We make small components for model aircraft and classroom robots, and our customers now ask for a position servo to go with them. We want a micro analog hobby servo, sold in a bag with its arms.

1. Volume is 200,000 a year on our own lines. Dedicated tooling is fine if it pays back within a year.
2. At 6 V it gives 0.118 N·m at stall and turns at 500°/s unloaded. It holds 0.035 N·m for as long as commands arrive.
3. The supply is 4.5 to 6 V. It draws at most 2.8 W when stalled at 6 V.
4. Its angle follows a pulse of 800 to 2200 µs, repeated every 20 ms, over at least 150° in all. No pulse may drive it into its end stops.
5. It drops into a tray opening of 23 × 12.5 mm and is held by two 1.6 mm screws on 27.4 mm centres. Room is 17 mm below the tray's top face, 15 mm above it with an arm fitted, and 35 mm along it, arm aside.
6. Mass is at most 9 g with lead, one arm and its screw.
7. The output fits our existing arms: 24-tooth socket, 3.92 mm, 2.5 mm deep.
8. The bag serves one linkage, an opposed pair, four-way linkages, two side by side, and pull-pull lines. Links are 0.9 mm wire, at up to 13 mm radius. Include a screw for the arm and a spare.
9. The free lead is at least 150 mm long and plugs onto three 0.64 mm square pins at 2.54 mm, supply in the middle.
10. It works from −10 to 50 °C in damp air. Splash proofing is not needed.
11. A stripped gear can be seen without opening the case, and replaced with a small cross-head screwdriver.
12. A jammed linkage must not burn it out.
13. Factory cost is at most US$2.50 for the full bag.

The designer's answer:

**What the output asks of a tiny motor**

500°/s is 83 rpm, or 8.7 rad/s. With 0.118 N·m at stall, the output's best power is a quarter of the product, 0.118 × 8.7 / 4 = 0.26 W. A 7 mm coreless motor, 10 mm long, suits this: 52,500 rpm running and 0.33 mN·m at stall. It stalls at 6 V / 13 ohm = 0.46 A, or 2.8 W.

The speed calls for a reduction of about 630. At 624:1 the output turns at 52,500 / 624 = 84 rpm, or 505°/s. If the train passes 58% of the torque, stall gives 0.33 × 624 × 0.58 = 119 mN·m. That efficiency is an estimate, and the torque has almost no margin over it.

An arm 13 mm long then pulls with 0.118 / 0.013 = 9 N. A link only 4 mm out pulls with 0.118 / 0.004 = 29.5 N. With that arm over the lead end, the nearer tray screw takes 29.5 × 22.55 / 27.4 = 24 N. That presses with about 13 MPa in a 1.2 mm tab, which PC carries, as it yields at about 60 MPa.

**Standing everything upright in the opening**

The motor and a feedback potentiometer stand side by side under a deck, with the gears above. Their diameters, 7 and 8.5 mm, fit in the 19.1 mm between the end walls. From the base up come 1.2 mm of floor, 1.3 mm for components, a 0.6 mm board, a 0.3 mm gap, 10 mm of motor and 1.6 mm of deck. That makes 15 mm below the tray face.

Laying the motor down would save height. But even a body that fills the 23 mm opening has only 20.6 mm inside. Motor and potentiometer would take 18.5 mm, which leaves 2.1 mm for a nose and pinion that need 2.3 mm. It would also need a crown gear, so it loses.

The potentiometer sits on the output axis. Its 1 mm shaft measures the output directly and is also the axle of an intermediate gear, so it needs no gear of its own.

**Four stages on two axles**

Three stages would need about 8.5:1 each, or 68 teeth against 8. At module 0.3 the last wheel would be 20.4 mm across, far too wide. Shrunk to fit, its module falls to about 0.13, and the face would have to more than double for the same tooth stress.

Four stages fit: 62/8, 46/9, 36/8 and 28/8, with modules rising from 0.15 to 0.3 as the load grows. The last three share a centre distance of 5.5 mm, so their gears stack alternately on the potentiometer's shaft and on one 0.8 mm pin. The motor stands 5.25 mm from the pin. Adjacent wheels are 0.2 to 0.3 mm apart, more than their float, so only hubs touch.

**Gear materials, tooth by tooth**

Brass gears would survive abuse better. The three compound gears hold about 0.22 cm³: 0.3 g in plastic, 1.9 g in brass. With all three in brass the servo would weigh 9.6 g, over the limit, and each gear would have to be cut. Moulded gears win on mass and cost wherever their teeth can carry the load.

The first gear has only 0.305 mm of wall between bore and tooth root. Glass fibres would hinder filling there, so it is plain PA6. But its pinion passes about 2.2 mN·m at stall, or 2.4 N over a 0.8 mm mesh, and its root stress is estimated at 43 MPa. Damp PA6 yields at about 45 MPa at room temperature and at less when warm. This gear must therefore change to acetal, which yields at about 65 MPa at room temperature and takes up little water. The third gear carries about 39 mN·m at stall and has 0.555 mm of wall, so it is PBT-GF30. The output gear is PA6-GF30. Its teeth carry 0.118 N·m / 4.28 mm = 28 N, plus friction, over a 2.85 mm mesh.

The motor pinion has just 0.185 mm under its teeth and must grip the shaft. It is brass, drilled and parted from drawn pinion wire and pressed over a knurl.

The second gear is brass too. Its pinion's root stress at stall is estimated at 54 MPa, and damp PA6 yields at about 45 MPa even at room temperature. Hard-drawn brass yields at about 300 MPa. It adds 0.055 cm³ × (8.5 − 1.1) g/cm³ = 0.4 g, which makes the servo 8.4 g.

A hob can't cut a pinion right up to a wheel, so this gear is two pieces: drawn pinion wire, pressed 0.05 mm tight into a cut wheel. At stall the joint passes about 10 mN·m, which loads the eight biting tips with 7.5 N / 0.16 mm² = 47 MPa. Pressing may close the bore a little, so it is reamed afterwards.

**Holding the centres without ball bearings**

A case split lengthwise would put half of each gear seat in each shell. Instead, a middle case carries the motor's pilot, the potentiometer shaft's bush and the pin's seat in one deck. The top cover steadies the upper ends.

A ball bearing at the output would add a bought part for a slow load. The cost aim decides for a plain bush, 1.7 mm long including its lead-in, with 0.05 mm of play, moulded into the top cover. Its wear under a 29.5 N link is to be tested. A pull on the arm ends on this bush. A push goes down the potentiometer's shaft to two posts in the bottom cover.

A lug on the output gear meets ribs at ±90°. The board commands no more than ±82.5°, which leaves 7.5° before each stop.

**A clear case in three mouldings**

All three shells are injection moulded in transparent PC, so the gears show. The covers' side walls are 1.2 mm, scooped in the top one where the widest wheels pass, with 0.6° of draft. The tabs' undersides lie on the upper seam, where the mould can part. Half-lap lips locate the shells, and two 1 × 17 mm screws on one diagonal clamp all three.

The label is stuck across the lower seam. It helps keep the bottom cover in place when the screws are out.

**Control and lead**

A cold winding has less resistance and draws more: with 12% less at −10 °C, a stall would take 6² / (13 × 0.88) = 3.1 W. So a 0.1 ohm resistor in the bridge's ground return measures what the motor draws, and the program holds the average to 0.46 A. With 5 mA for the board itself, that is 6 × 0.465 = 2.8 W. Each board is set to this limit in its test, as there is no margin. The resistor takes 0.1 / 13.1 = 0.8% of the stall torque, which leaves 118 mN·m.

A two-layer board carries a controller, a 3.3 V regulator, this resistor and an H-bridge of four MOSFETs, all on the side toward the floor. If the output stalls for two seconds, the program cuts the power to a fifth, about 0.55 W.

Holding 0.035 N·m needs 0.035 / 624 = 0.056 mN·m from the motor, a sixth of its stall torque even with no help from friction.

The ribbon has three 1 mm cores. It leaves through a notch 0.8 mm high, which pinches it by 0.2 mm. Two soft wires run from the motor round the board's end to their pads.

**Arms for the bag**

Five acetal arms share one hub: single, double, cross, T and disc. Three of the 24 grooves are 0.06 mm tight on the diameter, so an arm stays on before its screw is driven. The other grooves have 0.02 mm of play.

**Building and mending it**

Press the pin into the deck, the pinion onto the motor and the second gear's pinion into its wheel. Push motor and potentiometer in from below, fit the board and solder. Lay the lead in its notch and close the bottom, which then backs the potentiometer. Drop on the first, second and third gears and press the output gear onto the shaft's flat. Grease, fit the top cover, drive the screws from below and apply the label.

For a repair, take off the arm, remove the two case screws, lift the top cover and pull the output gear. The other gears then lift off, but the motor's pinion stays on its shaft.

**Check against the brief**

1. Volume: the moulds and straight assembly moves aim at 200,000 a year; cavities and cycle times are to be worked out. Tooling payback is not costed.
2. Stall torque of 0.118 N·m: to be tested, as it rests on the estimated efficiency. At 50 °C the winding's resistance is 12% higher, which leaves 0.118 / 1.12 = 0.105 N·m: a miss there, which calls for a more efficient motor or train. Speed: 505°/s by calculation, a margin of only 1%, so to be tested too. Holding: rated 0.035 N·m, with motor heating to be tested.
3. Supply and power: 2.8 W at stall and room temperature is calculated, with no margin, and is to be tested. At −10 °C a stall would take 3.1 W without the current limit; with it, 6 × 0.465 = 2.8 W by calculation, to be tested. Running at 4.5 V is to be tested.
4. Travel: 165° commanded, short of the stops. The geometry meets it; the program is to be tested.
5. Fit: met. Against 23 × 12.5, 17, 15 and 35 mm, the body is 21.5 × 11.9 mm over its label, 15 mm deep below the tray, 13.1 mm high above it to the arm's screw head, and 31 mm over the tabs. The 1.8 mm holes are on 27.4 mm centres.
6. Mass: 8.4 g, with the brass second gear. That is close to 9 g for a rounded sum, so it is to be weighed with lead, one arm and its screw.
7. Output spline: 24 teeth, 3.92 mm, 3.1 mm long for a 2.5 mm socket, met in nominal size. Its tolerance for the existing arms is to be worked out.
8. Arms: all five linkage cases are served, with 1 mm holes for the wire, and both screws are in the bag. The outermost hole is at 13 mm, met; four links at one radius reach only 8.5 mm, and whether that is enough is to be asked.
9. Lead: about 170 mm against 150 mm, with the required plug, met.
10. Climate: not met at stall in damp air at 50 °C while the first gear is PA6, as its pinion sees an estimated 43 MPa. The stall torque is also missed at 50 °C, as point 2 shows. The rest is to be tested, above all the first gear's pinion in acetal and the third gear's pinion, both at stall at 50 °C. The second gear's pinion, at 54 MPa in brass that yields at about 300 MPa, doesn't depend on damp.
11. Gears visible: met. Replacement: the screwdriver opens the case, but whether the pressed output gear comes off by hand is to be tested. The motor's own pinion stays on its shaft, so the need is missed for this gear until the pinion or the whole motor can be taken out.
12. Jam: power is cut back; survival is to be tested.
13. Cost: not costed. Moulded gears, plain bearings, the shared shaft and two case screws serve it; the cut second gear adds to it.

The weakest point is the first gear's pinion, at an estimated 43 MPa in PA6 that yields at about 45 MPa when damp, and at less when warm. The model that follows still has this gear in PA6; the change to acetal holds up its release. Next comes the last pinion, on the third gear. Its root stress at stall is estimated at 98 MPa, against about 110 MPa for its material. There is no clutch, so a forced arm can strip it. The glass fibres in the third gear's wheel may wear the brass pinion that drives it, so its life is to be tested. The cost of cutting, pressing and reaming the second gear is still to be worked out. Gear bores must hold ±0.01 mm, closer than ordinary moulding, and need proving on first articles. Lost motion at the output is estimated at 1.9°. The rest stays open. PBT-GF30 is weaker at 50 °C, so the third gear needs a stronger material unless that strength still exceeds 98 MPa. The output gear's root stress is to be worked out, damp and warm. The buyer must say whether 1.9° and a train without a clutch will do.

design.py (build123d, millimetres) builds the pieces and their assembly, and ends with product, the parts list, where each made piece names the folder of its shop programs. Its other words: bodies: what moves as one, the first standing still; joins: how the copies of a body hold; joints: a tree, each at 0 in the pose drawn; stops: copies that meet at the end of a range; couples: gears, screws, belts and cables; cables: drawn only; order: each copy with the way it comes from, and how far; show: about six seconds of the product at work; beside: lies by the product; yearly: how many are made in a year; spec: the ratings, loads, sizes and flows of such a product; drives: what moves each axis; tools: tool points with their payload; tolerances: datums, sizes and fits that matter, by piece. Part 1 of 2:

FILE: design.py
"""Micro analog servo, 21.5 x 11.8 x 22.7, plastic and brass gears 624:1, with its lead, five horns and two screws."""
from math import acos, cos, degrees, dist, pi, radians, sin, tan

from build123d import *


# The servo's own frame: x along the body toward the lead, z from the base up the output axis, label on -y.

# Case
LENGTH, WIDTH, HEIGHT = 21.5, 11.8, 22.7
WALL, SHOULDER_T, LID, TOWER_WALL = 1.2, 1.1, 1.0, 0.9  # both covers' sides and the floor; the shoulder; the towers' roofs and sides
DRAFT = 0.6
CORNER_R, EDGE_R = 0.9, 0.4
INSIDE_R = 0.3
LOW_SEAM, DECK, SHOULDER = 6.7, 15.0, 19.8
FLOOR, WHEEL_ROOM_D = 14.4, 9.9  # the deck is sunk and the walls are scooped for the wheels on the gear pin
LIP_H, LIP_PLAY, LIP_RELIEF = 0.5, 0.05, 0.1  # half-lap lips at both seams
LEAD_IN = 0.2
TOWER_D, PIN_TOWER_D = WIDTH - 0.02, 5.8
PINION_ROOM_D = 3.8  # round the last pinion
NUB_D, NUB_H = 1.9, 0.7
TAB_SPAN, TAB_T, TAB_ROOT_W, TAB_TIP_W, TAB_R = 31.0, 1.2, 10.6, 9.4, 0.9
TAB_HOLE_D, TAB_HOLE_PITCH = 1.8, 27.4
GATE_MARK_D, GATE_PIP_D, GATE_MARK_DEPTH = 2.0, 1.3, 0.15
LABEL_L, LABEL_H, LABEL_T, LABEL_R = 17.4, 13.2, 0.1, 0.5
LABEL_X, LABEL_Z = -0.7, 8.2  # set off from the screw's corner

# Two long screws on one diagonal
CASE_SCREW_D, CASE_SCREW_L = 1.0, 17.0
SCREW_INSET = 1.4
SCREW_X, SCREW_Y = LENGTH / 2 - SCREW_INSET, WIDTH / 2 - SCREW_INSET
SCREW_PLACES = [(SCREW_X, -SCREW_Y), (-SCREW_X, SCREW_Y)]
HEAD_SEAT, HEAD_ROOM_R = 0.95, 1.05
HEAD_PAD = 0.95
SCREW_BOSS_R, SCREW_CLEAR_D, SCREW_PILOT_D, SCREW_PILOT_DEPTH = 1.5, 1.15, 0.85, 3.7

# A stage: module, pinion, wheel. A gear: teeth, profile shift, tip and root diameters, height of the root's round
STAGE_1 = (0.15, (8, 0.7, 1.64, 0.97, 0.06), (62, -0.7, 9.44, 8.75, 0.07))
STAGE_2 = (0.2, (9, 0.55, 2.33, 1.44, 0.09), (46, -0.55, 9.43, 8.54, 0.11))
STAGE_3 = (0.25, (8, 0.5, 2.7, 1.65, 0.08), (36, -0.5, 9.26, 8.22, 0.13))
STAGE_4 = (0.3, (8, 0.3, 3.18, 1.94, 0.12), (28, 0.06, 8.94, 7.74, 0.14))
PRESSURE_ANGLE, BACKLASH = 20, 0.02  # with the gears centred; their bearings' play adds to it
SWELL_BACKLASH = 0.03  # more, off the first gear's teeth: both of its meshes close as the nylon takes up water
CENTRES = STAGE_3[0] * (STAGE_3[1][0] + STAGE_3[2][0]) / 2
OUTPUT_X = (LENGTH - WIDTH) / 2
PIN_X = OUTPUT_X - CENTRES
MOTOR_X = PIN_X - STAGE_1[0] * (STAGE_1[1][0] + STAGE_1[2][0]) / 2
# The wheels stand further apart than their stacks can float, so that only hubs touch.
GEAR_1_Z, GEAR_2_Z, GEAR_3_Z, OUTPUT_Z = 14.6, 15.5, 16.6, 18.6  # undersides of the wheels
GEAR_1_FACE, GEAR_2_FACE, GEAR_3_FACE, OUTPUT_FACE = 0.6, 0.8, 1.8, 2.95
END_PLAY, ROOF_PLAY = 0.05, 0.1  # under each gear, and over each stack
RUNNING_PLAY, JOURNAL_PLAY = 0.03, 0.05
SECOND_BORE_D = STAGE_3[1][2] - 0.05  # the tips of the second gear's drawn pinion bite into its cut wheel
FIT_BAND, CENTRES_ZONE = 0.01, 0.03  # moulded bores from ground core pins, and their places in one mould insert; the second gear's are reamed
GATES, GATE_R, DIMPLE_D, DIMPLE_DEPTH = 3, 2.4, 1.0, 0.15  # pin gates tear off inside dimples in each web, clear of every running face
PINION_Z, PINION_FACE = 14.2, 1.5
PIN_D, PIN_L, PIN_BOSS_D, PIN_BOSS_H = 0.8, 10.0, 1.8, 0.15  # thin, to leave a wall under the pinions' teeth
PIN_PRESS, PIN_PLAY, PIN_SEAT_DEPTH, PIN_LEAD_IN = 0.02, 0.02, 1.05, 0.1  # tight in the deck, a slip fit in the top cover, and caught between their floors
PIN_FOOT_ROOM = 0.25  # the pin is pressed to its height, and this takes up a dowel's length tolerance (js14)
ROOF = HEIGHT - LID
PIN_ROOF = ROOF - PIN_BOSS_H
PIN_Z = PIN_ROOF + PIN_SEAT_DEPTH - ROOF_PLAY - PIN_L

SPLINE_TEETH, SPLINE_D = 24, 3.92
SPLINE_ROOT_D, SPLINE_L, SPLINE_TOP = 3.52, 3.1, 26.0
JOURNAL_D, SLEEVE_D, SLEEVE_DROP = 4.0, 5.6, 0.7  # the top cover's bush hangs into the wheel
HORN_PILOT_D, HORN_PILOT_DEPTH = 1.35, 3.7
GATE_WELL_D = 2.9  # the gates lie below the rim that the horn seats on
RECESS_D, HUB_D, RECESS_DEPTH = 6.0, 3.2, 1.1
TRAVEL, THROW = 90, 82.5  # each way from neutral: to the stops, and as far as the board commands
LUG_R, LUG_INNER_R, LUG_ANGLE, LUG_DROP = 4.84, 3.4, 24, 1.5
STOP_R, STOP_ANGLE = 4.6, 16

# Motor and potentiometer, in sockets under the deck
MOTOR_D, MOTOR_L, MOTOR_NOSE_D, MOTOR_NOSE_H, NOSE_PLAY = 7.0, 10.0, 2.2, 0.6, 0.01
MOTOR_SHAFT_D, KNURL_D, KNURL_L = 0.6, 0.62, 1.0
MOTOR_CAP_DEPTH, MOTOR_WIRE_D, MOTOR_WIRE_X, MOTOR_WIRE_Y = 0.3, 0.5, -2.6, 1.0
POT_D, POT_H, POT_KEY_W, POT_KEY_R, POT_KEY_ANGLE = 8.5, 3.6, 1.4, 5.4, 45
POT_SHAFT_D, POT_COLLAR_D, POT_SHAFT_TOP = 1.0, 1.3, 21.7
POT_FLAT, POT_FLAT_L, FLAT_PRESS = 0.8, 1.3, 0.03
POT_FLANGE_D, POT_FLANGE_T, POT_LIFT = 2.2, 0.3, 0.2  # the shaft can lift further than the output gear, so a pull ends on the top cover
POT_TRACK_ANGLE = 210
POT_PIN_D, POT_PIN_X, POT_PIN_PITCH, POT_PIN_END = 0.5, 2.4, 1.8, 2.1
SEAT, SOCKET_RELIEF, SOCKET_LEAD_L = 13.4, 0.13, 1.5
SOCKET_RIBS, SOCKET_RIB_H, CRUSH = 6, 0.3, 0.045  # the ribs stand so far into the body that they grip
CORING_X, CORING_PITCH, CORING_D = -1.1, 7.0, 1.8
BACKSTOP_W, BACKSTOP_X, BACKING_PLAY = 1.0, -8.3, 0.1
POT_POST_W, POT_POST_T, POT_POST_Y = 1.4, 1.3, 3.65

# Control board, parts toward the bottom cover; it narrows to pass between the potentiometer's posts
BOARD_L, BOARD_W, BOARD_T, BOARD_R = 15.4, 8.8, 0.6, 0.5
TONGUE_X, TONGUE_W = 3.6, 5.8
BOARD_Z = 2.5
LEAD_PAD_X, LEAD_PAD_PITCH, MOTOR_PAD_X, MOTOR_PAD_Y = 6.6, 1.6, -6.3, 3.3
BOARD_HOLE_D = 0.7
PILLAR_XS, PILLAR_Y, PILLAR_D = (-3.1, 0.9), 3.75, 1.6
PEG_D, PEG_L, PEG_SLOT_W = 0.9, 0.9, 1.0
PEG_PLACES = [(PILLAR_XS[0], side * PILLAR_Y) for side in (1, -1)]
LEDGE_XS, LEDGE_Y, LEDGE_W, LEDGE_L = (-4.5, 0.9), 4.5, 1.0, 1.3

# Lead: 28 AWG ribbon. Plug: JR type, for three 0.64 mm square pins at 2.54 mm
CORE_D, NOTCH_W, NOTCH_H = 1.0, 3.2, 0.8
LEAD_Z = LOW_SEAM - NOTCH_H / 2
PLUG_L, PLUG_W, PLUG_T, PLUG_COLLAR_L, PLUG_STEP, PLUG_BEVEL = 13.3, 7.8, 2.8, 4.6, 0.15, 0.5
PLUG_MARK_D = 1.0
PLUG_PITCH, PLUG_CELL, PLUG_MOUTH, PLUG_NOSE = 2.54, 1.7, 1.0, 0.8
CONTACT_L, CONTACT_BOX_L, CONTACT_T, LATCH_W, LATCH_L = 11.0, 5.5, 0.2, 1.2, 2.5

# Horns
HORN_T, HORN_HUB_D, HORN_HUB_H, HORN_DRAFT, HORN_BLEND_R = 1.4, 5.8, 4.0, 1, 0.5
SOCKET_L, SPLINE_PLAY, HORN_HEAD_ROOM_D, HORN_HEAD_ROOM_H = 2.5, 0.02, 3.6, 0.7
SPLINE_GRIP, GRIP_TEETH = 0.06, 3  # three grooves of each socket are so much tight, for a push fit of about 10 N
ROD_HOLE_D, HORN_SCREW_HOLE_D = 1.0, 1.9
ARM_HOLES, SHORT_HOLES, DOUBLE_HOLES, DISC_HOLES = (5, 7, 9, 11, 13), (4, 6), (6.5, 9, 11.5), (4.5, 6.5, 8.5)
# An arm: length from the axis, width at the hub, width at the tip, radius of the tip's corners
CROSS_ARM, SHORT_ARM, DOUBLE_ARM = (14.7, 5.4, 3.9, 1.5), (7.8, 4.4, 4.0, 1.8), (13.3, 5.7, 3.1, 1.5)
SINGLE_ARM, T_STEM = (14.7, 5.7, 3.9, 1.5), (13.0, 5.7, 4.4, 0.5)
T_HEAD_L, T_HEAD_W, T_HEAD_AT, T_HOLE_SIDE = 10.0, 4.0, 12.7, 2.75
DISC_D = 20.5
KIT_SCREW_D, KIT_SCREW_L = 1.6, 4.0

UP = (Align.CENTER, Align.CENTER, Align.MIN)
DOWN = (Align.CENTER, Align.CENTER, Align.MAX)


def polar(r, angle):
    return r * cos(radians(angle)), r * sin(radians(angle))


def level(z):
    return Plane.XY.offset(z)


def outline(z, inset=0.0):
    """The case's plan, set in on all sides."""
    with BuildSketch(level(z)) as plan:
        RectangleRounded(LENGTH - 2 * inset, WIDTH - 2 * inset, max(CORNER_R - inset, EDGE_R))
    return plan.sketch


def screw_corners(z, r):
    """The two screw corners: round about the screw, square toward the outside."""
    with BuildSketch(level(z)) as corners:
        for x, y in SCREW_PLACES:
            with Locations((x + 2 * x / abs(x), y + 2 * y / abs(y))):
                RectangleRounded(2 * (r + 2), 2 * (r + 2), r)
    return corners.sketch


def room(z, depth):
    """The drafted hollow inside the walls and the two screw bosses, rounded at its far end."""
    with BuildPart() as hollow:
        extrude(outline(z, WALL), depth, taper=DRAFT)
        fillet(hollow.edges().group_by(Axis.Z)[-1 if depth > 0 else 0], INSIDE_R)
        extrude(screw_corners(z, SCREW_BOSS_R), depth, taper=-DRAFT, mode=Mode.SUBTRACT)
    return hollow.part


def lip(z, inset, relief):
    """The inner half of the wall, ending short of the screw bosses; with relief, the rebate that takes it."""
    with BuildSketch(level(z)) as ring:
        add(outline(0, inset))
        add(outline(0, WALL + relief), mode=Mode.SUBTRACT)
        add(screw_corners(0, SCREW_BOSS_R + 2 * LIP_RELIEF - relief), mode=Mode.SUBTRACT)
    return ring.sketch


def sector(z, inner, outer, start, end):
    with BuildSketch(level(z)) as plan:
        with BuildLine():
            ThreePointArc(polar(outer, start), polar(outer, (start + end) / 2), polar(outer, end))
            Line(polar(outer, end), polar(inner, end))
            ThreePointArc(polar(inner, end), polar(inner, (start + end) / 2), polar(inner, start))
            Line(polar(inner, start), polar(outer, start))
        make_face()
    return plan.sketch


def involute_teeth(z, module, gear, gap_behind, thinning):
    """A spur gear's outline with rounded roots. A tooth points to +x; or a gap to -x, where the mate stands on that side."""
    count, shift, tip_d, root_d, round_h = gear
    alpha, step, first = radians(PRESSURE_ANGLE), 360 / count, gap_behind * (180 + 180 / count)
    base_r, tip_r, root_r = module * count / 2 * cos(alpha), tip_d / 2, root_d / 2
    foot_r = root_r + round_h
    start_r = max(base_r, foot_r)

    def half(r):
        roll = acos(min(base_r / r, 1))
        return degrees((pi / 2 + 2 * shift * tan(alpha) - (BACKLASH / 2 + thinning) / module) / count + tan(alpha) - alpha - tan(roll) + roll)

    radii = [start_r + (tip_r - start_r) * (k / 4) ** 1.5 for k in range(5)]
    edges = []
    for a in (first + k * step for k in range(count)):
        for side in (-1, 1):
            edges.append(Edge.make_spline([Vector(*polar(r, a + side * half(r)), z) for r in radii]))
            if start_r > foot_r:
                edges.append(Edge.make_line(*((*polar(r, a + side * half(r)), z) for r in (foot_r, start_r))))
        edges.append(Edge.make_three_point_arc(*((*polar(tip_r, a + side * half(tip_r)), z) for side in (-1, 0, 1))))
        edges.append(Edge.make_three_point_arc((*polar(foot_r, a + half(foot_r)), z), (*polar(root_r, a + step / 2), z), (*polar(foot_r, a + step - half(foot_r)), z)))
    return Face(Wire(edges))


def pinion_teeth(z, stage, gap_behind=False, thinning=0.0):
    module, pinion, _ = stage
    return involute_teeth(z, module, pinion, gap_behind, thinning)


def wheel_teeth(z, stage, gap_behind=True, thinning=0.0):
    module, _, wheel = stage
    return involute_teeth(z, module, wheel, gap_behind, thinning)


def ratio(stage):
    _, pinion, wheel = stage
    return -wheel[0] / pinion[0]


def serration(z, play=0.0, grip=0.0):
    """The 24-tooth, 3.92 mm servo spline; a socket has play, but grips at a few teeth."""
    step = 360 / SPLINE_TEETH
    tooth = [(SPLINE_ROOT_D, -0.42), (SPLINE_D, -0.1), (SPLINE_D, 0.1), (SPLINE_ROOT_D, 0.42)]
    fits = [play if k % (SPLINE_TEETH // GRIP_TEETH) else -grip for k in range(SPLINE_TEETH)]
    with BuildSketch(level(z)) as plan:
        Polygon(*[polar((d + fit) / 2, (k + part) * step) for k, fit in enumerate(fits) for d, part in tooth], align=None)
    return plan.sketch


def d_section(z, tight=0.0):
    """The potentiometer shaft's end, with its flat toward +x."""
    with BuildSketch(level(z)) as plan:
        Circle(POT_SHAFT_D / 2)
        with Locations((POT_FLAT - POT_SHAFT_D / 2 - tight, 0)):
            Rectangle(POT_SHAFT_D, POT_SHAFT_D, align=(Align.MIN, Align.CENTER), mode=Mode.SUBTRACT)
    return plan.sketch


def dimples(z):
    """Where a gear's pin gates lie."""
    with BuildSketch(level(z)) as plan:
        with PolarLocations(GATE_R, GATES):
            Circle(DIMPLE_D / 2)
    return plan.sketch


def socket(d, first_rib):
    """The drafted room for a round body. Its sharp ribs crush and leave the wall little strained; they slope away at the mouth."""
    with BuildPart() as hollow:
        with BuildSketch(level(LOW_SEAM)):
            Circle(d / 2 + SOCKET_RELIEF)
        extrude(amount=SEAT - LOW_SEAM, taper=DRAFT)
        with BuildSketch(level(LOW_SEAM)):
            with PolarLocations(d / 2 - CRUSH + SOCKET_RIB_H, SOCKET_RIBS, first_rib):
                RegularPolygon(SOCKET_RIB_H, 4)
        extrude(amount=SEAT - LOW_SEAM, mode=Mode.SUBTRACT)
        with Locations((0, 0, LOW_SEAM)):
            Cone(d / 2 + SOCKET_RELIEF + LEAD_IN, d / 2 - 2 * CRUSH, SOCKET_LEAD_L, align=UP)
    return hollow.part


def make_top_cover():
    with BuildPart() as cover:
        extrude(outline(DECK), SHOULDER - DECK, taper=DRAFT)
        fillet(cover.edges().group_by(Axis.Z)[-1], EDGE_R)
        # Towers over the output gear and the last pinion
        with BuildSketch(level(DECK)):
            with Locations((OUTPUT_X, 0)):
                Circle(TOWER_D / 2)
            with Locations((PIN_X, 0)):
                Circle(PIN_TOWER_D / 2)
        extrude(amount=HEIGHT - DECK, taper=DRAFT)
        fillet(cover.edges().group_by(Axis.Z)[-1], EDGE_R)
        with Locations((PIN_X, 0, HEIGHT)):
            Cylinder(NUB_D / 2, NUB_H, align=UP)
        fillet(cover.edges().group_by(Axis.Z)[-1], EDGE_R / 2)
        # Mounting tabs
        with BuildSketch(level(DECK)) as tabs:
            root = LENGTH / 2 - WALL
            Polygon((root, -TAB_ROOT_W / 2), (TAB_SPAN / 2, -TAB_TIP_W / 2), (TAB_SPAN / 2, TAB_TIP_W / 2), (root, TAB_ROOT_W / 2), align=None)
            fillet(tabs.vertices().group_by(Axis.X)[-1], TAB_R)
            mirror(about=Plane.YZ)
        extrude(amount=TAB_T, taper=DRAFT)
        with Locations(level(DECK + TAB_T)), GridLocations(TAB_HOLE_PITCH, 0, 2, 1):
            Hole(TAB_HOLE_D / 2)
        # Gear room, and the rebate for the middle case's lip
        add(room(DECK, SHOULDER - SHOULDER_T - DECK), mode=Mode.SUBTRACT)
        with BuildSketch(level(DECK)):
            with Locations((OUTPUT_X, 0)):
                Circle(TOWER_D / 2 - TOWER_WALL)
            with Locations((PIN_X, 0)):
                Circle(PINION_ROOM_D / 2)
        extrude(amount=ROOF - DECK, taper=DRAFT, mode=Mode.SUBTRACT)
        with BuildSketch(level(DECK)):
            with Locations((PIN_X, 0)):
                Circle(WHEEL_ROOM_D / 2)
        extrude(amount=SHOULDER - SHOULDER_T - DECK, taper=DRAFT, mode=Mode.SUBTRACT)
        extrude(lip(DECK, WALL / 2, LIP_RELIEF), LIP_H + LIP_RELIEF, mode=Mode.SUBTRACT)
        # Two ribs stop the output gear's lug
        for side in (1, -1):
            start = TRAVEL + LUG_ANGLE / 2
            rib = sector(OUTPUT_Z - LUG_DROP, STOP_R, WIDTH / 2 - WALL / 2, side * start, side * (start + STOP_ANGLE))
            extrude(rib.moved(Location((OUTPUT_X, 0))), ROOF - OUTPUT_Z + LUG_DROP, dir=(0, 0, 1))
        # Output bush, the gear pin's seat and the screws' pilots
        with BuildSketch(level(ROOF)):
            with Locations((OUTPUT_X, 0)):
                Circle(SLEEVE_D / 2)
        extrude(amount=-SLEEVE_DROP, taper=DRAFT)
        with Locations(Location((OUTPUT_X, 0, ROOF - SLEEVE_DROP), (180, 0, 0))):
            CounterSinkHole((JOURNAL_D + JOURNAL_PLAY) / 2, JOURNAL_D / 2 + 1.5 * LEAD_IN, LID + SLEEVE_DROP)
        with Locations(Location((PIN_X, 0, PIN_ROOF), (180, 0, 0))):
            Cylinder(PIN_BOSS_D / 2, PIN_BOSS_H, align=DOWN)
            CounterSinkHole((PIN_D + PIN_PLAY) / 2, (PIN_D + PIN_LEAD_IN) / 2, PIN_SEAT_DEPTH)
        with Locations(*[Location((x, y, DECK), (180, 0, 0)) for x, y in SCREW_PLACES]):
            CounterSinkHole(SCREW_PILOT_D / 2, SCREW_CLEAR_D / 2, SCREW_PILOT_DEPTH)
    return cover.part


def make_middle_case():
    with BuildPart() as case:
        extrude(outline(LOW_SEAM), DECK - LOW_SEAM, taper=DRAFT)
        # Lips that locate both covers; the lower one is open for the lead
        extrude(lip(DECK, WALL / 2 + LIP_PLAY, 0), LIP_H)
        extrude(lip(LOW_SEAM, WALL / 2 + LIP_PLAY, 0), -LIP_H)
        with Locations((LENGTH / 2, 0, LOW_SEAM)):
            Box(3 * WALL, NOTCH_W, NOTCH_H, align=DOWN, mode=Mode.SUBTRACT)
        # Sockets for the motor and the keyed potentiometer, and corings between them
        add(socket(MOTOR_D, 30).moved(Location((MOTOR_X, 0))), mode=Mode.SUBTRACT)
        add(socket(POT_D, POT_KEY_ANGLE + 30).moved(Location((OUTPUT_X, 0))), mode=Mode.SUBTRACT)
        with BuildSketch(level(LOW_SEAM)):
            with Locations(Location((OUTPUT_X, 0), POT_KEY_ANGLE)):
                Rectangle(POT_KEY_R + 0.25, POT_KEY_W + 0.25, align=(Align.MIN, Align.CENTER))
            with Locations((CORING_X, 0)), GridLocations(0, CORING_PITCH, 1, 2):
                Circle(CORING_D / 2)
        extrude(amount=SEAT - LOW_SEAM, taper=DRAFT, mode=Mode.SUBTRACT)
        # Four pillars seat the board while it is soldered, and two pegs place it
        with BuildSketch(level(LOW_SEAM)):
            with Locations(*[(x, side * PILLAR_Y) for x in PILLAR_XS for side in (1, -1)]):
                Circle(PILLAR_D / 2)
        extrude(amount=BOARD_Z + BOARD_T - LOW_SEAM, taper=DRAFT)
        with Locations(level(BOARD_Z + BOARD_T)), Locations(*PEG_PLACES):
            Cylinder(PEG_D / 2, PEG_L, align=DOWN)
        chamfer(case.edges().group_by(Axis.Z)[0], LEAD_IN)
        # The first wheel's well, open toward the potentiometer's shaft; the lip is scooped under the second wheel
        with BuildSketch(level(FLOOR)):
            with Locations((PIN_X, 0)):
                Circle(WHEEL_ROOM_D / 2)
                Rectangle(CENTRES, POT_SHAFT_D, align=(Align.MIN, Align.CENTER))
        extrude(amount=DECK + LIP_H - FLOOR, mode=Mode.SUBTRACT)
        with Locations((OUTPUT_X, 0, DECK + LIP_H)):
            Hole(WHEEL_ROOM_D / 2, LIP_H)
        # Three bores set the centres of the gears: the pilot for the motor's nose, the potentiometer shaft's bush and the pin's seat
        for x, d, play in ((MOTOR_X, MOTOR_NOSE_D, NOSE_PLAY), (OUTPUT_X, POT_COLLAR_D, RUNNING_PLAY)):
            with Locations(Location((x, 0, SEAT), (180, 0, 0))):
                CounterSinkHole((d + play) / 2, d / 2 + LEAD_IN, DECK - SEAT)
        # Six flats grip the gear pin; they give way into their corners and leave the boss little strained
        boss_top = GEAR_1_Z - END_PLAY
        with Locations((PIN_X, 0, FLOOR)):
            Cylinder(PIN_BOSS_D / 2, boss_top - FLOOR, align=UP)
        with BuildSketch(level(PIN_Z - PIN_FOOT_ROOM)):
            with Locations((PIN_X, 0)):
                RegularPolygon((PIN_D - PIN_PRESS) / 2, 6, major_radius=False)
        extrude(amount=boss_top - PIN_Z + PIN_FOOT_ROOM, mode=Mode.SUBTRACT)
        with Locations((PIN_X, 0, boss_top)):
            Cone(PIN_D / 2 - PIN_LEAD_IN, PIN_D / 2 + PIN_LEAD_IN, 2 * PIN_LEAD_IN, align=DOWN, mode=Mode.SUBTRACT)
        with BuildSketch(level((LOW_SEAM + DECK) / 2)):
            with Locations(*SCREW_PLACES):
                Circle(SCREW_CLEAR_D / 2)
        extrude(amount=(DECK - LOW_SEAM) / 2, both=True, taper=-DRAFT, mode=Mode.SUBTRACT)
    return case.part


def make_bottom_cover():
    with BuildPart() as cover:
        extrude(outline(LOW_SEAM), -LOW_SEAM, taper=DRAFT)
        fillet(cover.edges().group_by(Axis.Z)[0], EDGE_R)
        add(room(LOW_SEAM, WALL - LOW_SEAM), mode=Mode.SUBTRACT)
        extrude(lip(LOW_SEAM, WALL / 2, LIP_RELIEF), -LIP_H - LIP_RELIEF, mode=Mode.SUBTRACT)
        # Two posts behind the potentiometer take a push on the horn; a web ties each to its wall
        with BuildSketch(level(WALL)):
            with Locations((OUTPUT_X, 0)), GridLocations(0, 2 * POT_POST_Y, 1, 2):
                Rectangle(POT_POST_W, POT_POST_T)
        extrude(amount=SEAT - POT_H - END_PLAY - WALL, taper=DRAFT)
        with BuildSketch(level(WALL)):
            with Locations((OUTPUT_X, 0)), GridLocations(0, 2 * LEDGE_Y, 1, 2):
                Rectangle(LEDGE_W, LEDGE_L)
        extrude(amount=LOW_SEAM - LIP_H - 2 * LIP_RELIEF - WALL, taper=DRAFT)
        # Ledges under the board's long edges keep it on its pillars
        with BuildSketch(level(WALL)):
            with Locations(*[(x, side * LEDGE_Y) for x in LEDGE_XS for side in (1, -1)]):
                Rectangle(LEDGE_W, LEDGE_L)
        extrude(amount=BOARD_Z - BACKING_PLAY - WALL, taper=DRAFT)
        # A rib behind the motor's rim keeps it in its socket and off the board
        with BuildSketch(level(WALL)):
            with Locations((BACKSTOP_X, 0)):
                Rectangle(LENGTH / 2 - WALL / 2 + BACKSTOP_X, BACKSTOP_W, align=(Align.MAX, Align.CENTER))
        extrude(amount=SEAT - MOTOR_L - BACKING_PLAY - WALL, taper=DRAFT)
        # Open corners for the screw heads, each roofed by a pad inside
        with BuildSketch(level(HEAD_SEAT)):
            add(screw_corners(0, HEAD_ROOM_R + HEAD_PAD))
            add(outline(0, WALL / 2), mode=Mode.INTERSECT)
        extrude(amount=HEAD_PAD)
        extrude(screw_corners(0, HEAD_ROOM_R), HEAD_SEAT, mode=Mode.SUBTRACT)
        with Locations(level(LOW_SEAM)), Locations(*SCREW_PLACES):
            Hole(SCREW_CLEAR_D / 2)
        # The notch that pinches the ribbon
        with Locations((LENGTH / 2, 0, LOW_SEAM)):
            Box(3 * WALL, NOTCH_W, NOTCH_H, align=DOWN, mode=Mode.SUBTRACT)
        # Ring round the gate
        with BuildSketch():
            Circle(GATE_MARK_D / 2)
            Circle(GATE_PIP_D / 2, mode=Mode.SUBTRACT)
        extrude(amount=GATE_MARK_DEPTH, mode=Mode.SUBTRACT)
    return cover.part


def make_label():
    with BuildPart() as label:
        with BuildSketch():
            RectangleRounded(LABEL_L, LABEL_H, LABEL_R)
        extrude(amount=LABEL_T)
    return label.part


def make_motor_pinion():
    """Pressed over the knurl, flush with the end of the motor's shaft."""
    with BuildPart() as pinion:
        extrude(pinion_teeth(0, STAGE_1), PINION_FACE, dir=(0, 0, 1))
        Hole(MOTOR_SHAFT_D / 2)  # the shaft's end has the lead-in
    return pinion.part


def compound_gear(wheel, face, pinion, height, axle_d):
    """A wheel with the next stage's pinion on top, running free on its axle."""
    with BuildPart() as gear:
        extrude(wheel, face, dir=(0, 0, 1))
        extrude(pinion, height - face, dir=(0, 0, 1))
        Hole((axle_d + RUNNING_PLAY) / 2)  # the axle's end has the lead-in
        extrude(dimples(0), DIMPLE_DEPTH, mode=Mode.SUBTRACT)
    return gear.part


def make_first_gear():
    wheel, pinion = wheel_teeth(0, STAGE_1, thinning=SWELL_BACKLASH), pinion_teeth(GEAR_1_FACE, STAGE_2, thinning=SWELL_BACKLASH)
    return compound_gear(wheel, GEAR_1_FACE, pinion, GEAR_3_Z - END_PLAY - GEAR_1_Z, PIN_D)


def make_second_gear():
    """The wheel alone, cut from brass; its pinion is pressed in."""
    with BuildPart() as wheel:
        extrude(wheel_teeth(0, STAGE_2), GEAR_2_FACE, dir=(0, 0, 1))
        Hole(SECOND_BORE_D / 2)
    return wheel.part


def make_second_pinion():
    """Drawn pinion wire, flush with the wheel's underside; its bore is reamed once the two are pressed together."""
    with BuildPart() as pinion:
        extrude(pinion_teeth(0, STAGE_3, gap_behind=True), OUTPUT_Z - END_PLAY - GEAR_2_Z, dir=(0, 0, 1))
        Hole((POT_SHAFT_D + RUNNING_PLAY) / 2)
    return pinion.part


def make_third_gear():
    return compound_gear(wheel_teeth(0, STAGE_3, gap_behind=False), GEAR_3_FACE, pinion_teeth(GEAR_3_FACE, STAGE_4), PIN_ROOF - ROOF_PLAY - GEAR_3_Z, PIN_D)


def make_output_gear():
    top, thrust = SPLINE_TOP - OUTPUT_Z, ROOF - SLEEVE_DROP - ROOF_PLAY - OUTPUT_Z
    with BuildPart() as gear:
        extrude(wheel_teeth(0, STAGE_4), OUTPUT_FACE, dir=(0, 0, 1))
        # Cored from both sides; the upper floor runs on the end of the top cover's bush
        with Locations((0, 0, OUTPUT_FACE)):
            Hole(RECESS_D / 2, OUTPUT_FACE - thrust)
        with BuildSketch():
            Circle(RECESS_D / 2)
            Circle(HUB_D / 2, mode=Mode.SUBTRACT)
        extrude(amount=RECESS_DEPTH, mode=Mode.SUBTRACT)
        fillet(gear.edges().filter_by_position(Axis.Z, RECESS_DEPTH - 0.01, RECESS_DEPTH + 0.01).filter_by(GeomType.CIRCLE), INSIDE_R)
        # Journal, then the spline
        with Locations((0, 0, thrust)):
            Cylinder(JOURNAL_D / 2, top - SPLINE_L - thrust, align=UP)
        extrude(serration(top - SPLINE_L), SPLINE_L)
        with BuildSketch(Plane.XZ):
            Polygon((SPLINE_ROOT_D / 2 - 0.05, top), (SPLINE_D / 2 + 0.05, top - 1.5 * LEAD_IN), (SPLINE_D / 2 + 0.05, top), align=None)
        revolve(axis=Axis.Z, mode=Mode.SUBTRACT)
        # Stop lug, on the side that never meshes
        extrude(sector(-LUG_DROP, LUG_INNER_R, LUG_R, -LUG_ANGLE / 2, LUG_ANGLE / 2), LUG_DROP + OUTPUT_FACE, dir=(0, 0, 1))
        # The potentiometer shaft's round steadies the gear, its flat is pressed in, and its end is the stop that leaves the second gear free
        floor = POT_SHAFT_TOP - OUTPUT_Z
        Cylinder(POT_SHAFT_D / 2, floor - POT_FLAT_L + BACKING_PLAY, align=UP, mode=Mode.SUBTRACT)
        extrude(d_section(0, FLAT_PRESS), floor, mode=Mode.SUBTRACT)
        Cone(POT_SHAFT_D / 2 + PIN_LEAD_IN, POT_SHAFT_D / 2 - PIN_LEAD_IN, 2 * PIN_LEAD_IN, align=UP, mode=Mode.SUBTRACT)
        # The gates' well, and the pilot for the horn screw
        with Locations((0, 0, top)):
            Hole(GATE_WELL_D / 2, DIMPLE_DEPTH)
        with Locations((0, 0, top - DIMPLE_DEPTH)):
            CounterSinkHole(HORN_PILOT_D / 2, KIT_SCREW_D / 2, HORN_PILOT_DEPTH - DIMPLE_DEPTH)
    return gear.part


def make_gear_pin():
    with BuildPart() as pin:
        Cylinder(PIN_D / 2, PIN_L, align=UP)
        chamfer(pin.edges().filter_by(GeomType.CIRCLE), PIN_LEAD_IN)
    return pin.part


def make_motor():
    """Can of the coreless motor; its front face lies on z = 0."""
    with BuildPart() as can:
        Cylinder(MOTOR_D / 2, MOTOR_L, align=DOWN)
        fillet(can.edges().group_by(Axis.Z)[-1], 0.4)
        Cylinder(MOTOR_NOSE_D / 2, MOTOR_NOSE_H, align=UP)
        with Locations((0, 0, -MOTOR_L)):
            Cylinder(MOTOR_D / 2 - MOTOR_CAP_DEPTH, MOTOR_CAP_DEPTH, align=UP, mode=Mode.SUBTRACT)  # the brush cap lies inside the rim
        with Locations((0, 0, MOTOR_NOSE_H)):
            Hole((MOTOR_SHAFT_D + RUNNING_PLAY) / 2, MOTOR_L - 1.5)
    return can.part


def make_motor_shaft():
    end = PINION_Z + PINION_FACE - SEAT
    with BuildPart() as shaft:
        with Locations((0, 0, end)):
            Cylinder(MOTOR_SHAFT_D / 2, end + MOTOR_L - 2, align=DOWN)
        chamfer(shaft.edges().group_by(Axis.Z)[-1], PIN_LEAD_IN)
        # The plain end centres the pinion, and a straight knurl behind it bites; the knurl is drawn round at its crests
        with Locations((0, 0, end - PINION_FACE)):
            Cylinder(KNURL_D / 2, KNURL_L, align=UP)
    return shaft.part


def make_potentiometer():
    """Round body with its key and three terminals; its front face lies on z = 0."""
    with BuildPart() as body:
        Cylinder(POT_D / 2, POT_H, align=DOWN)
        chamfer(body.edges().group_by(Axis.Z)[-1], LEAD_IN)
        with Locations(Location((0, 0, 0), POT_KEY_ANGLE)):
            Box(POT_KEY_R, POT_KEY_W, POT_H, align=(Align.MIN, Align.CENTER, Align.MAX))
        with Locations((POT_PIN_X - OUTPUT_X, 0, -POT_H)), GridLocations(0, POT_PIN_PITCH, 1, 3):
            Cylinder(POT_PIN_D / 2, SEAT - POT_H - POT_PIN_END, align=DOWN)
        CounterBoreHole((POT_COLLAR_D + RUNNING_PLAY) / 2, POT_FLANGE_D / 2 + LEAD_IN, POT_FLANGE_T + POT_LIFT, POT_H)
    return body.part


def make_potentiometer_shaft():
    """Its flange rests in the body, and the second gear runs on the end of its collar."""
    heel, flat = -POT_H - POT_LIFT, POT_SHAFT_TOP - POT_FLAT_L - SEAT
    with BuildPart() as shaft:
        with Locations((0, 0, heel)):
            Cylinder(POT_FLANGE_D / 2, POT_FLANGE_T, align=DOWN)  # the wiper's rivet
            Cylinder(POT_COLLAR_D / 2, GEAR_2_Z - END_PLAY - SEAT - heel, align=UP)
        with Locations((0, 0, -POT_LIFT)):
            Cylinder(POT_FLANGE_D / 2, POT_FLANGE_T, align=DOWN)
        Cylinder(POT_SHAFT_D / 2, flat, align=UP)
        extrude(d_section(flat), POT_FLAT_L)
        chamfer(shaft.edges().group_by(Axis.Z)[-1], PIN_LEAD_IN)
    return shaft.part


# Pads in the servo's x, y: ground, supply, signal; track, wiper, track; the motor's two, which have no holes, as its steel can lies over them
LEAD_PADS = [(LEAD_PAD_X, k * LEAD_PAD_PITCH) for k in (1, 0, -1)]
POT_PADS = [(POT_PIN_X, k * POT_PIN_PITCH) for k in (1, 0, -1)]
MOTOR_PADS = [(MOTOR_PAD_X, k * MOTOR_PAD_Y) for k in (1, -1)]


def make_control_board():
    """Parts side up; it is fitted turned over about x."""
    with BuildPart() as board:
        with BuildSketch() as plan:
            Rectangle(BOARD_L, TONGUE_W)
            with Locations((-BOARD_L / 2, 0)):
                Rectangle(BOARD_L / 2 + TONGUE_X, BOARD_W, align=(Align.MIN, Align.CENTER))
            fillet(plan.vertices(), BOARD_R)
            for x, y in PEG_PLACES:
                with Locations((x, 1.5 * y)):
                    SlotCenterToCenter(PILLAR_Y, PEG_SLOT_W, rotation=90, mode=Mode.SUBTRACT)
            with Locations(*LEAD_PADS, *POT_PADS):
                Circle(BOARD_HOLE_D / 2, mode=Mode.SUBTRACT)
        extrude(amount=BOARD_T)
    return board.part


def make_plug_housing():
    """The wires come in at x = 0, the pins at the far end."""
    along = (Align.MIN, Align.CENTER, Align.CENTER)
    with BuildPart() as plug:
        Box(PLUG_L, PLUG_W - 2 * PLUG_STEP, PLUG_T - 2 * PLUG_STEP, align=along)
        chamfer(plug.edges().filter_by(Axis.X).group_by(Axis.Z)[-1], PLUG_BEVEL)  # the bevels key it in a receiver
        Box(PLUG_COLLAR_L, PLUG_W, PLUG_T, align=along)
        with GridLocations(0, PLUG_PITCH, 1, 3):
            Box(PLUG_L - PLUG_NOSE, PLUG_CELL, PLUG_CELL, align=along, mode=Mode.SUBTRACT)
            Box(PLUG_L, PLUG_MOUTH, PLUG_MOUTH, align=along, mode=Mode.SUBTRACT)
            with Locations((PLUG_L - PLUG_NOSE - CONTACT_BOX_L, 0, 0)):
                Box(LATCH_L, LATCH_W, PLUG_T, align=(Align.MIN, Align.CENTER, Align.MAX), mode=Mode.SUBTRACT)  # latch windows
        with Locations((PLUG_COLLAR_L / 2, 0, PLUG_T / 2)):
            Hole(PLUG_MARK_D / 2, 0.1)
    return plug.part


def make_plug_contact():
    """Crimp socket; its mouth lies at x = 0."""
    back = (Align.MAX, Align.CENTER, Align.CENTER)
    with BuildPart() as contact:
        Box(CONTACT_BOX_L, PLUG_CELL, PLUG_CELL, align=back)
        Box(CONTACT_BOX_L - 2 * CONTACT_T, PLUG_CELL - 2 * CONTACT_T, PLUG_CELL - 2 * CONTACT_T, align=back, mode=Mode.SUBTRACT)
        with BuildSketch(Plane.YZ.offset(-CONTACT_BOX_L)):  # crimp barrel
            Circle(CORE_D / 2 + CONTACT_T)
            Circle(CORE_D / 2, mode=Mode.SUBTRACT)
        extrude(amount=CONTACT_BOX_L - CONTACT_L)
        with BuildSketch(Plane.XZ):  # barb
            Polygon((-CONTACT_BOX_L, -PLUG_CELL / 2), (-CONTACT_BOX_L, -PLUG_CELL / 2 - 0.3), (LATCH_L - 0.5 - CONTACT_BOX_L, -PLUG_CELL / 2), align=None)
        extrude(amount=LATCH_W / 2 - 0.1, both=True)
    return contact.part


def tapping_screw(d, length):
    """Pan head, cross recess."""
    head_r, head_h = 0.95 * d, 0.83 * d
    with BuildPart() as screw:
        with BuildSketch(Plane.XZ):
            with BuildLine():
                Polyline((0.65 * d, head_h), (0, head_h), (0, -length), (0.1 * d, -length), (d / 2, 0.8 * d - length), (d / 2, 0), (head_r, 0), (head_r, 0.48 * d))
                RadiusArc((head_r, 0.48 * d), (0.65 * d, head_h), -0.45 * d)
            make_face()
        revolve(axis=Axis.Z)
        for plane in (Plane.XZ, Plane.YZ):
            with BuildSketch(plane):
                Polygon((-0.55 * d, head_h), (-0.15 * d, 0.3 * d), (0.15 * d, 0.3 * d), (0.55 * d, head_h), align=None)
            extrude(amount=0.12 * d, both=True, mode=Mode.SUBTRACT)
    return screw.part


def make_case_screw():
    return tapping_screw(CASE_SCREW_D, CASE_SCREW_L)


def make_kit_screw():
    return tapping_screw(KIT_SCREW_D, KIT_SCREW_L)


def arm(sizes, angle):
    length, root_w, tip_w, tip_r = sizes
    with BuildSketch() as plan:
        Polygon((0, -root_w / 2), (length, -tip_w / 2), (length, tip_w / 2), (0, root_w / 2), align=None)
        fillet(plan.vertices().group_by(Axis.X)[-1], tip_r)
    return plan.sketch.rotate(Axis.Z, angle)


def rows(radii, *angles):
    return [polar(r, a) for a in angles for r in radii]


def blended(*plates):
    """One outline, with its inside corners rounded."""
    with BuildSketch() as plan:
        add(plates)
        corners = [(v.X, v.Y) for plate in plates for v in plate.vertices()]
        fillet([v for v in plan.vertices() if min(dist((v.X, v.Y), c) for c in corners) > 0.01], HORN_BLEND_R)
    return plan.sketch


def horn(plate, holes, hub_fillet=0.0):
    """A flat plate with rod holes, under a hub that takes the 24-tooth, 3.92 mm spline."""
    with BuildPart() as piece:
        extrude(plate, HORN_T, dir=(0, 0, 1), taper=HORN_DRAFT)
        with BuildSketch():
            Circle(HORN_HUB_D / 2)
        extrude(amount=HORN_HUB_H, taper=HORN_DRAFT)
        fillet(piece.edges().group_by(Axis.Z)[-1], LEAD_IN)
        if hub_fillet:  # where the plate surrounds the hub
            fillet(piece.faces().filter_by(Plane.XY).sort_by(Axis.Z)[1].inner_wires().edges(), hub_fillet)
        extrude(serration(HORN_HUB_H, SPLINE_PLAY, SPLINE_GRIP), -SOCKET_L, mode=Mode.SUBTRACT)
        with Locations((0, 0, HORN_HUB_H)):
            Cone(SPLINE_ROOT_D / 2 - 0.1, SPLINE_D / 2 + 0.1, 2 * LEAD_IN, align=DOWN, mode=Mode.SUBTRACT)
        with Locations(Location((0, 0, 0), (180, 0, 0))):
            CounterBoreHole(HORN_SCREW_HOLE_D / 2, HORN_HEAD_ROOM_D / 2, HORN_HEAD_ROOM_H)
        with Locations(level(HORN_T)), Locations(*holes):
            Hole(ROD_HOLE_D / 2)
    return piece.part


def make_cross_horn():
    plate = blended(arm(CROSS_ARM, 90), arm(CROSS_ARM, 270), arm(SHORT_ARM, 0), arm(SHORT_ARM, 180))
    return horn(plate, rows(ARM_HOLES, 90, 270) + rows(SHORT_HOLES, 0, 180), INSIDE_R)


def make_double_horn():
    return horn(arm(DOUBLE_ARM, 90) + arm(DOUBLE_ARM, 270), rows(DOUBLE_HOLES, 90, 270))


def make_t_horn():
    with BuildSketch() as head:
        with Locations((0, -T_HEAD_AT)):
            SlotOverall(T_HEAD_L, T_HEAD_W)
    return horn(blended(arm(T_STEM, 270), head.sketch), rows(ARM_HOLES, 270) + [(side * T_HOLE_SIDE, -T_HEAD_AT) for side in (1, -1)])


def make_single_horn():
    return horn(arm(SINGLE_ARM, 270), rows(ARM_HOLES, 270))


def make_disc_horn():
    with BuildSketch() as disc:
        Circle(DISC_D / 2)
    return horn(disc.sketch, rows(DISC_HOLES, 0, 90, 180, 270), INSIDE_R)


SERVO = Location((0, 0, WIDTH / 2), (-90, 0, 0))
CROSS_AT, DOUBLE_AT, T_AT, SINGLE_AT, DISC_AT = ((51.2, 16.7), -2), ((65.7, 16.1), -2.5), ((78.1, 15.7), -1), ((90.0, 15.3), -1), ((69.5, -14.1), -3.5)
KIT_SCREWS_AT, KIT_SCREW_TILT = [((100.1, 15.8), 42), ((107.3, 15.2), 38)], 14.8
PLUG_AT, PLUG_HEADING, PLUG_DIP, PLUG_ROLL = (-10.9, -25.5), -61, 17, 25
# The ribbon's middle core: x, y, z, and the twist from orange uppermost
LEAD_WAY = [(14.8, 6.0, 5.9, 0), (19.5, 3.9, 5.6, -12), (24.8, 2.8, 5.2, -18), (30.3, 4.2, 4.8, -15), (34.5, 8.8, 4.5, -6), (36.4, 15.2, 4.2, 8),
            (33.9, 22.7, 4.0, 36), (28.3, 28.6, 4.0, 70), (21.7, 33.9, 4.0, 100), (15.1, 38.3, 4.0, 130), (7.7, 41.9, 4.0, 160), (-0.4, 43.4, 4.0, 178),
            (-8.5, 42.5, 4.2, 186), (-16.1, 38.8, 4.5, 190), (-22.7, 32.2, 5.0, 194), (-27.2, 24.2, 5.5, 196), (-28.8, 15.8, 6.0, 196), (-28.1, 7.0, 6.5, 196),
            (-25.7, -0.9, 7.0, 194), (-21.4, -7.1, 7.5, 186), (-16.5, -11.7, 8.0, 172), (-12.7, -15.5, 8.2, 145)]
LEAD_FAN = (-10.8, -20.0, 7.8, 120, 1.5)  # where the cores have parted, and their spacing there


def beside(place):
    return Location(*place)


def lying_screw(place):
    (x, y), heading = place
    return Pos(x, y, 0.95 * KIT_SCREW_D * cos(radians(KIT_SCREW_TILT))) * Rot(0, 0, heading) * Rot(0, 90 - KIT_SCREW_TILT, 0)


def plug_place():
    turn = Rot(0, 0, PLUG_HEADING) * Rot(0, PLUG_DIP, 0) * Rot(PLUG_ROLL, 0, 0)
    corner = (turn * Pos(PLUG_L, PLUG_STEP - PLUG_W / 2, PLUG_STEP - PLUG_T / 2)).position
    return Pos(*PLUG_AT, -corner.Z) * turn


PLUG = plug_place()


def point(x, y, z, frame=SERVO):
    return [round(v, 3) for v in (frame * Pos(x, y, z)).position]


def way(x, y, z, frame=SERVO):
    return [round(v, 3) for v in ((frame * Pos(x, y, z)).position - frame.position).normalized()]


def waypoint(place, heading, frame=SERVO):
    return ["case", point(*place, frame), way(*heading, frame)]


def lead_core(k, finish):
    """Core k (1 brown, 0 red, -1 orange) from its pad, through the notch, to its contact."""
    spots = [(LENGTH / 2 + 1, LEAD_Z, WIDTH / 2, 0, CORE_D), *[(*p, CORE_D) for p in LEAD_WAY], LEAD_FAN, (*point(0, 0, 0, PLUG), 0, 0)]
    loose = []
    for before, (x, y, z, twist, spacing), after in zip(spots, spots[1:], spots[2:]):
        ahead = (Vector(after[:3]) - Vector(before[:3])).normalized()
        across = Vector(0, 0, cos(radians(twist))) + ahead.cross(Vector(0, 0, 1)) * sin(radians(twist))
        loose.append(waypoint(Vector(x, y, z) - across * k * spacing, ahead, Location()))
    return {"d": CORE_D, "finish": finish, "through": [
        waypoint((LEAD_PAD_X, k * LEAD_PAD_PITCH, BOARD_Z + BOARD_T), (0.2, 0, 1)),
        waypoint((LENGTH / 2 - WALL, k * CORE_D, LEAD_Z), (1, 0, 0)),
        waypoint((LENGTH / 2 + 1, k * CORE_D, LEAD_Z), (1, 0, 0)),
        *loose,
        waypoint((0, k * PLUG_PITCH, 0), (1, 0, 0), PLUG),
        waypoint((PLUG_L - PLUG_NOSE - CONTACT_BOX_L, k * PLUG_PITCH, 0), (1, 0, 0), PLUG)]}


def motor_lead(side, finish):
    """From the brush cap, round the board's end and along the floor, to lie on its pad."""
    start = Vector(MOTOR_X + MOTOR_WIRE_X, side * MOTOR_WIRE_Y, SEAT - MOTOR_L + MOTOR_CAP_DEPTH)
    end = Vector(MOTOR_PAD_X, side * MOTOR_PAD_Y, BOARD_Z - MOTOR_WIRE_D / 2)
    middle, across = (start + end) / 2, (end.X - start.X, end.Y - start.Y)
    return {"d": MOTOR_WIRE_D, "finish": finish, "through": [
        waypoint(start, (0, 0, -1)),
        waypoint((start.X, start.Y, BOARD_Z + 0.2), (0, 0, -1)),
        waypoint((middle.X, middle.Y, WALL + 1.5 * MOTOR_WIRE_D), (*across, 0)),
        waypoint(end, (*across, 1))]}

if __name__ == "__main__":
    case_screw, kit_screw, contact = make_case_screw(), make_kit_screw(), make_plug_contact()
    assembly = Compound(children=[
        SERVO * make_middle_case(),  # Middle case-1
        SERVO * make_top_cover(),  # Top cover-1
        SERVO * make_bottom_cover(),  # Bottom cover-1
        *[SERVO * Location((x, y, HEAD_SEAT), (180, 0, 0)) * case_screw for x, y in SCREW_PLACES],  # Case screw
        SERVO * Location((LABEL_X, -WIDTH / 2, LABEL_Z), (90, 0, 0)) * make_label(),  # Label-1
        SERVO * Pos(MOTOR_X, 0, SEAT) * make_motor(),  # Motor-1
        SERVO * Pos(MOTOR_X, 0, SEAT) * make_motor_shaft(),  # Motor shaft-1
        SERVO * Pos(MOTOR_X, 0, PINION_Z) * make_motor_pinion(),  # Motor pinion-1
        SERVO * Pos(PIN_X, 0, PIN_Z) * make_gear_pin(),  # Gear pin-1
        SERVO * Pos(PIN_X, 0, GEAR_1_Z) * make_first_gear(),  # First gear-1
        SERVO * Pos(OUTPUT_X, 0, GEAR_2_Z) * make_second_gear(),  # Second gear-1
        SERVO * Pos(OUTPUT_X, 0, GEAR_2_Z) * make_second_pinion(),  # Second pinion-1
        SERVO * Pos(PIN_X, 0, GEAR_3_Z) * make_third_gear(),  # Third gear-1
        SERVO * Pos(OUTPUT_X, 0, OUTPUT_Z) * make_output_gear(),  # Output gear-1
        SERVO * Pos(OUTPUT_X, 0, SEAT) * make_potentiometer(),  # Potentiometer-1
        SERVO * Pos(OUTPUT_X, 0, SEAT) * make_potentiometer_shaft(),  # Potentiometer shaft-1
        SERVO * Location((0, 0, BOARD_Z + BOARD_T), (180, 0, 0)) * make_control_board(),  # Control board-1
        PLUG * make_plug_housing(),  # Plug housing-1
        *[PLUG * Pos(PLUG_L - PLUG_NOSE, k * PLUG_PITCH, 0) * contact for k in (1, 0, -1)],  # Plug contact
        beside(CROSS_AT) * make_cross_horn(),  # Cross horn-1
        beside(DOUBLE_AT) * make_double_horn(),  # Double horn-1
        beside(T_AT) * make_t_horn(),  # T horn-1
        beside(SINGLE_AT) * make_single_horn(),  # Single horn-1
        beside(DISC_AT) * make_disc_horn(),  # Disc horn-1
        *[lying_screw(place) * kit_screw for place in KIT_SCREWS_AT],  # Kit screw
    ])

AXIS = ABOVE = way(0, 0, 1)
BELOW = way(0, 0, -1)
CASE_LOOK, WHITE = "#00b0e6 clear", "#f4f2ee plastic"
MOTOR = "coreless DC motor 7 x 10, 6 V, 13 ohm, 0.76 mN m/A, 0.33 mN m at stall, 52500 rpm at 0.14 A, knurled shaft"
POT = f"servo feedback potentiometer {POT_D:g} mm, 5k linear, {POT_TRACK_ANGLE} degrees, hardened stainless shaft h6"
JR_PLUG = "power and signal plug of the servo lead, JR type, 3-way 2.54 mm connector with crimp sockets, 6 V 3 A"
SPARES = ["Cross horn-1", "Double horn-1", "T horn-1", "Single horn-1", "Disc horn-1", "Kit screw-1", "Kit screw-2"]

product = {
    "name": "Micro analog hobby servo",
    "yearly": 200000,
    "pieces": {
        "Top cover": {"folder": "top_cover", "material": "PC", "finish": CASE_LOOK},
        "Middle case": {"folder": "middle_case", "material": "PC", "finish": CASE_LOOK},
        "Bottom cover": {"folder": "bottom_cover", "material": "PC", "finish": CASE_LOOK},
        "Label": {"folder": "label", "material": "PET", "finish": "#80807c plastic"},  # metallised, self-adhesive, and flat over the case's draft
        "Motor pinion": {"folder": "motor_pinion", "material": "brass C360", "finish": "brass"},
        "First gear": {"folder": "first_gear", "material": "PA6", "finish": WHITE},
        "Second gear": {"folder": "second_gear", "material": "brass C360", "finish": "brass"},
        "Second pinion": {"folder": "second_pinion", "material": "brass C360", "finish": "brass"},
        "Third gear": {"folder": "third_gear", "material": "PBT-GF30", "finish": WHITE},
        "Output gear": {"folder": "output_gear", "material": "PA6-GF30", "finish": WHITE},
        "Control board": {"folder": "control_board", "material": "FR4", "finish": "green"},
        "Cross horn": {"folder": "cross_horn", "material": "acetal (POM)", "finish": WHITE},
        "Double horn": {"folder": "double_horn", "material": "acetal (POM)", "finish": WHITE},
        "T horn": {"folder": "t_horn", "material": "acetal (POM)", "finish": WHITE},
        "Single horn": {"folder": "single_horn", "material": "acetal (POM)", "finish": WHITE},
        "Disc horn": {"folder": "disc_horn", "material": "acetal (POM)", "finish": WHITE},
        "Motor": {"bought": MOTOR, "material": "steel, nickel plated", "finish": "nickel", "grams": 1.7},
        "Motor shaft": {"bought": MOTOR, "material": "stainless steel", "finish": "steel", "grams": 0.025},
        "Potentiometer": {"bought": POT, "material": "phenolic, carbon track, tinned brass terminals", "finish": "black plastic", "grams": 0.42},
        "Potentiometer shaft": {"bought": POT, "material": "stainless steel 420, hardened", "finish": "steel", "grams": 0.11},
        "Plug housing": {"bought": JR_PLUG, "material": "nylon", "finish": "black plastic", "grams": 0.18},
        "Plug contact": {"bought": JR_PLUG, "material": "phosphor bronze", "finish": "gold", "grams": 0.07},
        "Gear pin": {"bought": f"hardened dowel pin {PIN_D:g} h6 x {PIN_L:g}, steel", "material": "bearing steel 100Cr6", "finish": "steel", "grams": 0.04},
        "Case screw": {"bought": f"TAPPING {CASE_SCREW_D:g}x{CASE_SCREW_L:g}", "finish": "nickel"},
        "Kit screw": {"bought": f"TAPPING {KIT_SCREW_D:g}x{KIT_SCREW_L:g}", "finish": "nickel"},
    },
    "bodies": {
        "case": ["Middle case-1"],
        "output": ["Output gear-1", "Potentiometer shaft-1"],
        "third gear": ["Third gear-1"],
        "second gear": ["Second gear-1", "Second pinion-1"],
        "first gear": ["First gear-1"],
        "rotor": ["Motor shaft-1", "Motor pinion-1"],
    },
    "joins": [
        ["Motor-1", "Middle case-1", "press"],  # on ribs, piloted by its nose, between the deck and the bottom cover's backstop
        ["Potentiometer-1", "Middle case-1", "press"],  # on ribs, and keyed, between the deck and the bottom cover's posts
        ["Gear pin-1", "Middle case-1", "press"],  # on six flats, to its height, by a punch that stops on the deck; the top cover shuts it in
        ["Motor pinion-1", "Motor shaft-1", "press"],  # on the knurl
        ["Second pinion-1", "Second gear-1", "press"],  # on its teeth's tips, flush with the wheel's underside
        ["Output gear-1", "Potentiometer shaft-1", "press"],  # on the flat, home to the shaft's end
        ["Control board-1", "Potentiometer-1", "solder"],
        ["Label-1", "Middle case-1", "glue"],
        ["Label-1", "Bottom cover-1", "glue"],
    ],
    "joints": [
        {"name": "output", "type": "hinge", "on": "case", "moves": "output", "at": point(OUTPUT_X, 0, HEIGHT), "axis": AXIS, "range": [-TRAVEL, TRAVEL]},
        {"name": "third gear", "type": "hinge", "on": "case", "moves": "third gear", "at": point(PIN_X, 0, GEAR_3_Z), "axis": AXIS},
        {"name": "second gear", "type": "hinge", "on": "case", "moves": "second gear", "at": point(OUTPUT_X, 0, GEAR_2_Z), "axis": AXIS},
        {"name": "first gear", "type": "hinge", "on": "case", "moves": "first gear", "at": point(PIN_X, 0, GEAR_1_Z), "axis": AXIS},
        {"name": "rotor", "type": "hinge", "on": "case", "moves": "rotor", "at": point(MOTOR_X, 0, SEAT), "axis": AXIS},
    ],
    "stops": [{"joint": "output", "at": end, "between": ["Output gear-1", "Top cover-1"]} for end in (-TRAVEL, TRAVEL)],
    "couples": [
        {"follows": "third gear", "drive": "output", "ratio": ratio(STAGE_4), "between": ["Third gear-1", "Output gear-1"]},
        {"follows": "second gear", "drive": "third gear", "ratio": ratio(STAGE_3), "between": ["Second pinion-1", "Third gear-1"]},
        {"follows": "first gear", "drive": "second gear", "ratio": ratio(STAGE_2), "between": ["First gear-1", "Second gear-1"]},
        {"follows": "rotor", "drive": "first gear", "ratio": ratio(STAGE_1), "between": ["Motor pinion-1", "First gear-1"]},
    ],
    # At 6 V: 0.12 s for 60 degrees, and at stall 0.33 mN m x 624 x 0.58 for the train's losses = 1.2 kgf cm; the lasting torque is three tenths of that.
    # The board commands 82.5 degrees each way at most, short of the stops, and cuts a stall back to a fifth of the power after two seconds.
    "drives": [{"joint": "output", "by": ["Motor-1", "Motor shaft-1"], "rated": 0.035, "peak": 0.118, "speed": 500, "brake": False}],
    # The payload is what the lasting torque holds on a horn's outermost hole, 13 mm out; with no horn fitted the tool point is the spline's end
    "tools": [{"on": "Output gear-1", "at": point(OUTPUT_X, 0, SPLINE_TOP), "payload_kg": 0.27}],
    # One rail: 4.5 to 6 V from the host's receiver, 5 mA idle, 140 mA running, 460 mA stalled; red and brown cores (28 AWG, 1.4 A) to J1.
    # Logic: 3.3 V, 3 mA, from the regulator U2, for the controller U1 and the potentiometer's track.
    # Command: orange core to J1.3, through R1 to U1.
    # Motor: the H-bridge Q1 to Q4 (1.4 A), switched by U1, its high sides through Q5 and Q6; J2 and the motor's two leads.
    # Current limit: 0.1 ohm in the bridge's ground return, read by U1, which holds the motor's average draw to 0.46 A.
    # Plus on the red lead turns motor and output clockwise, seen on the spline.
    # Potentiometer: its three terminals are soldered in the board, the clockwise end on 3.3 V; the wiper goes to U1. There is no brake and no stop button.
    "cables": [lead_core(1, "#8a3a2a plastic"), lead_core(0, "#e8281e plastic"), lead_core(-1, "#ff8c14 plastic"),
               motor_lead(1, "#203060 plastic"), motor_lead(-1, "#801818 plastic")],
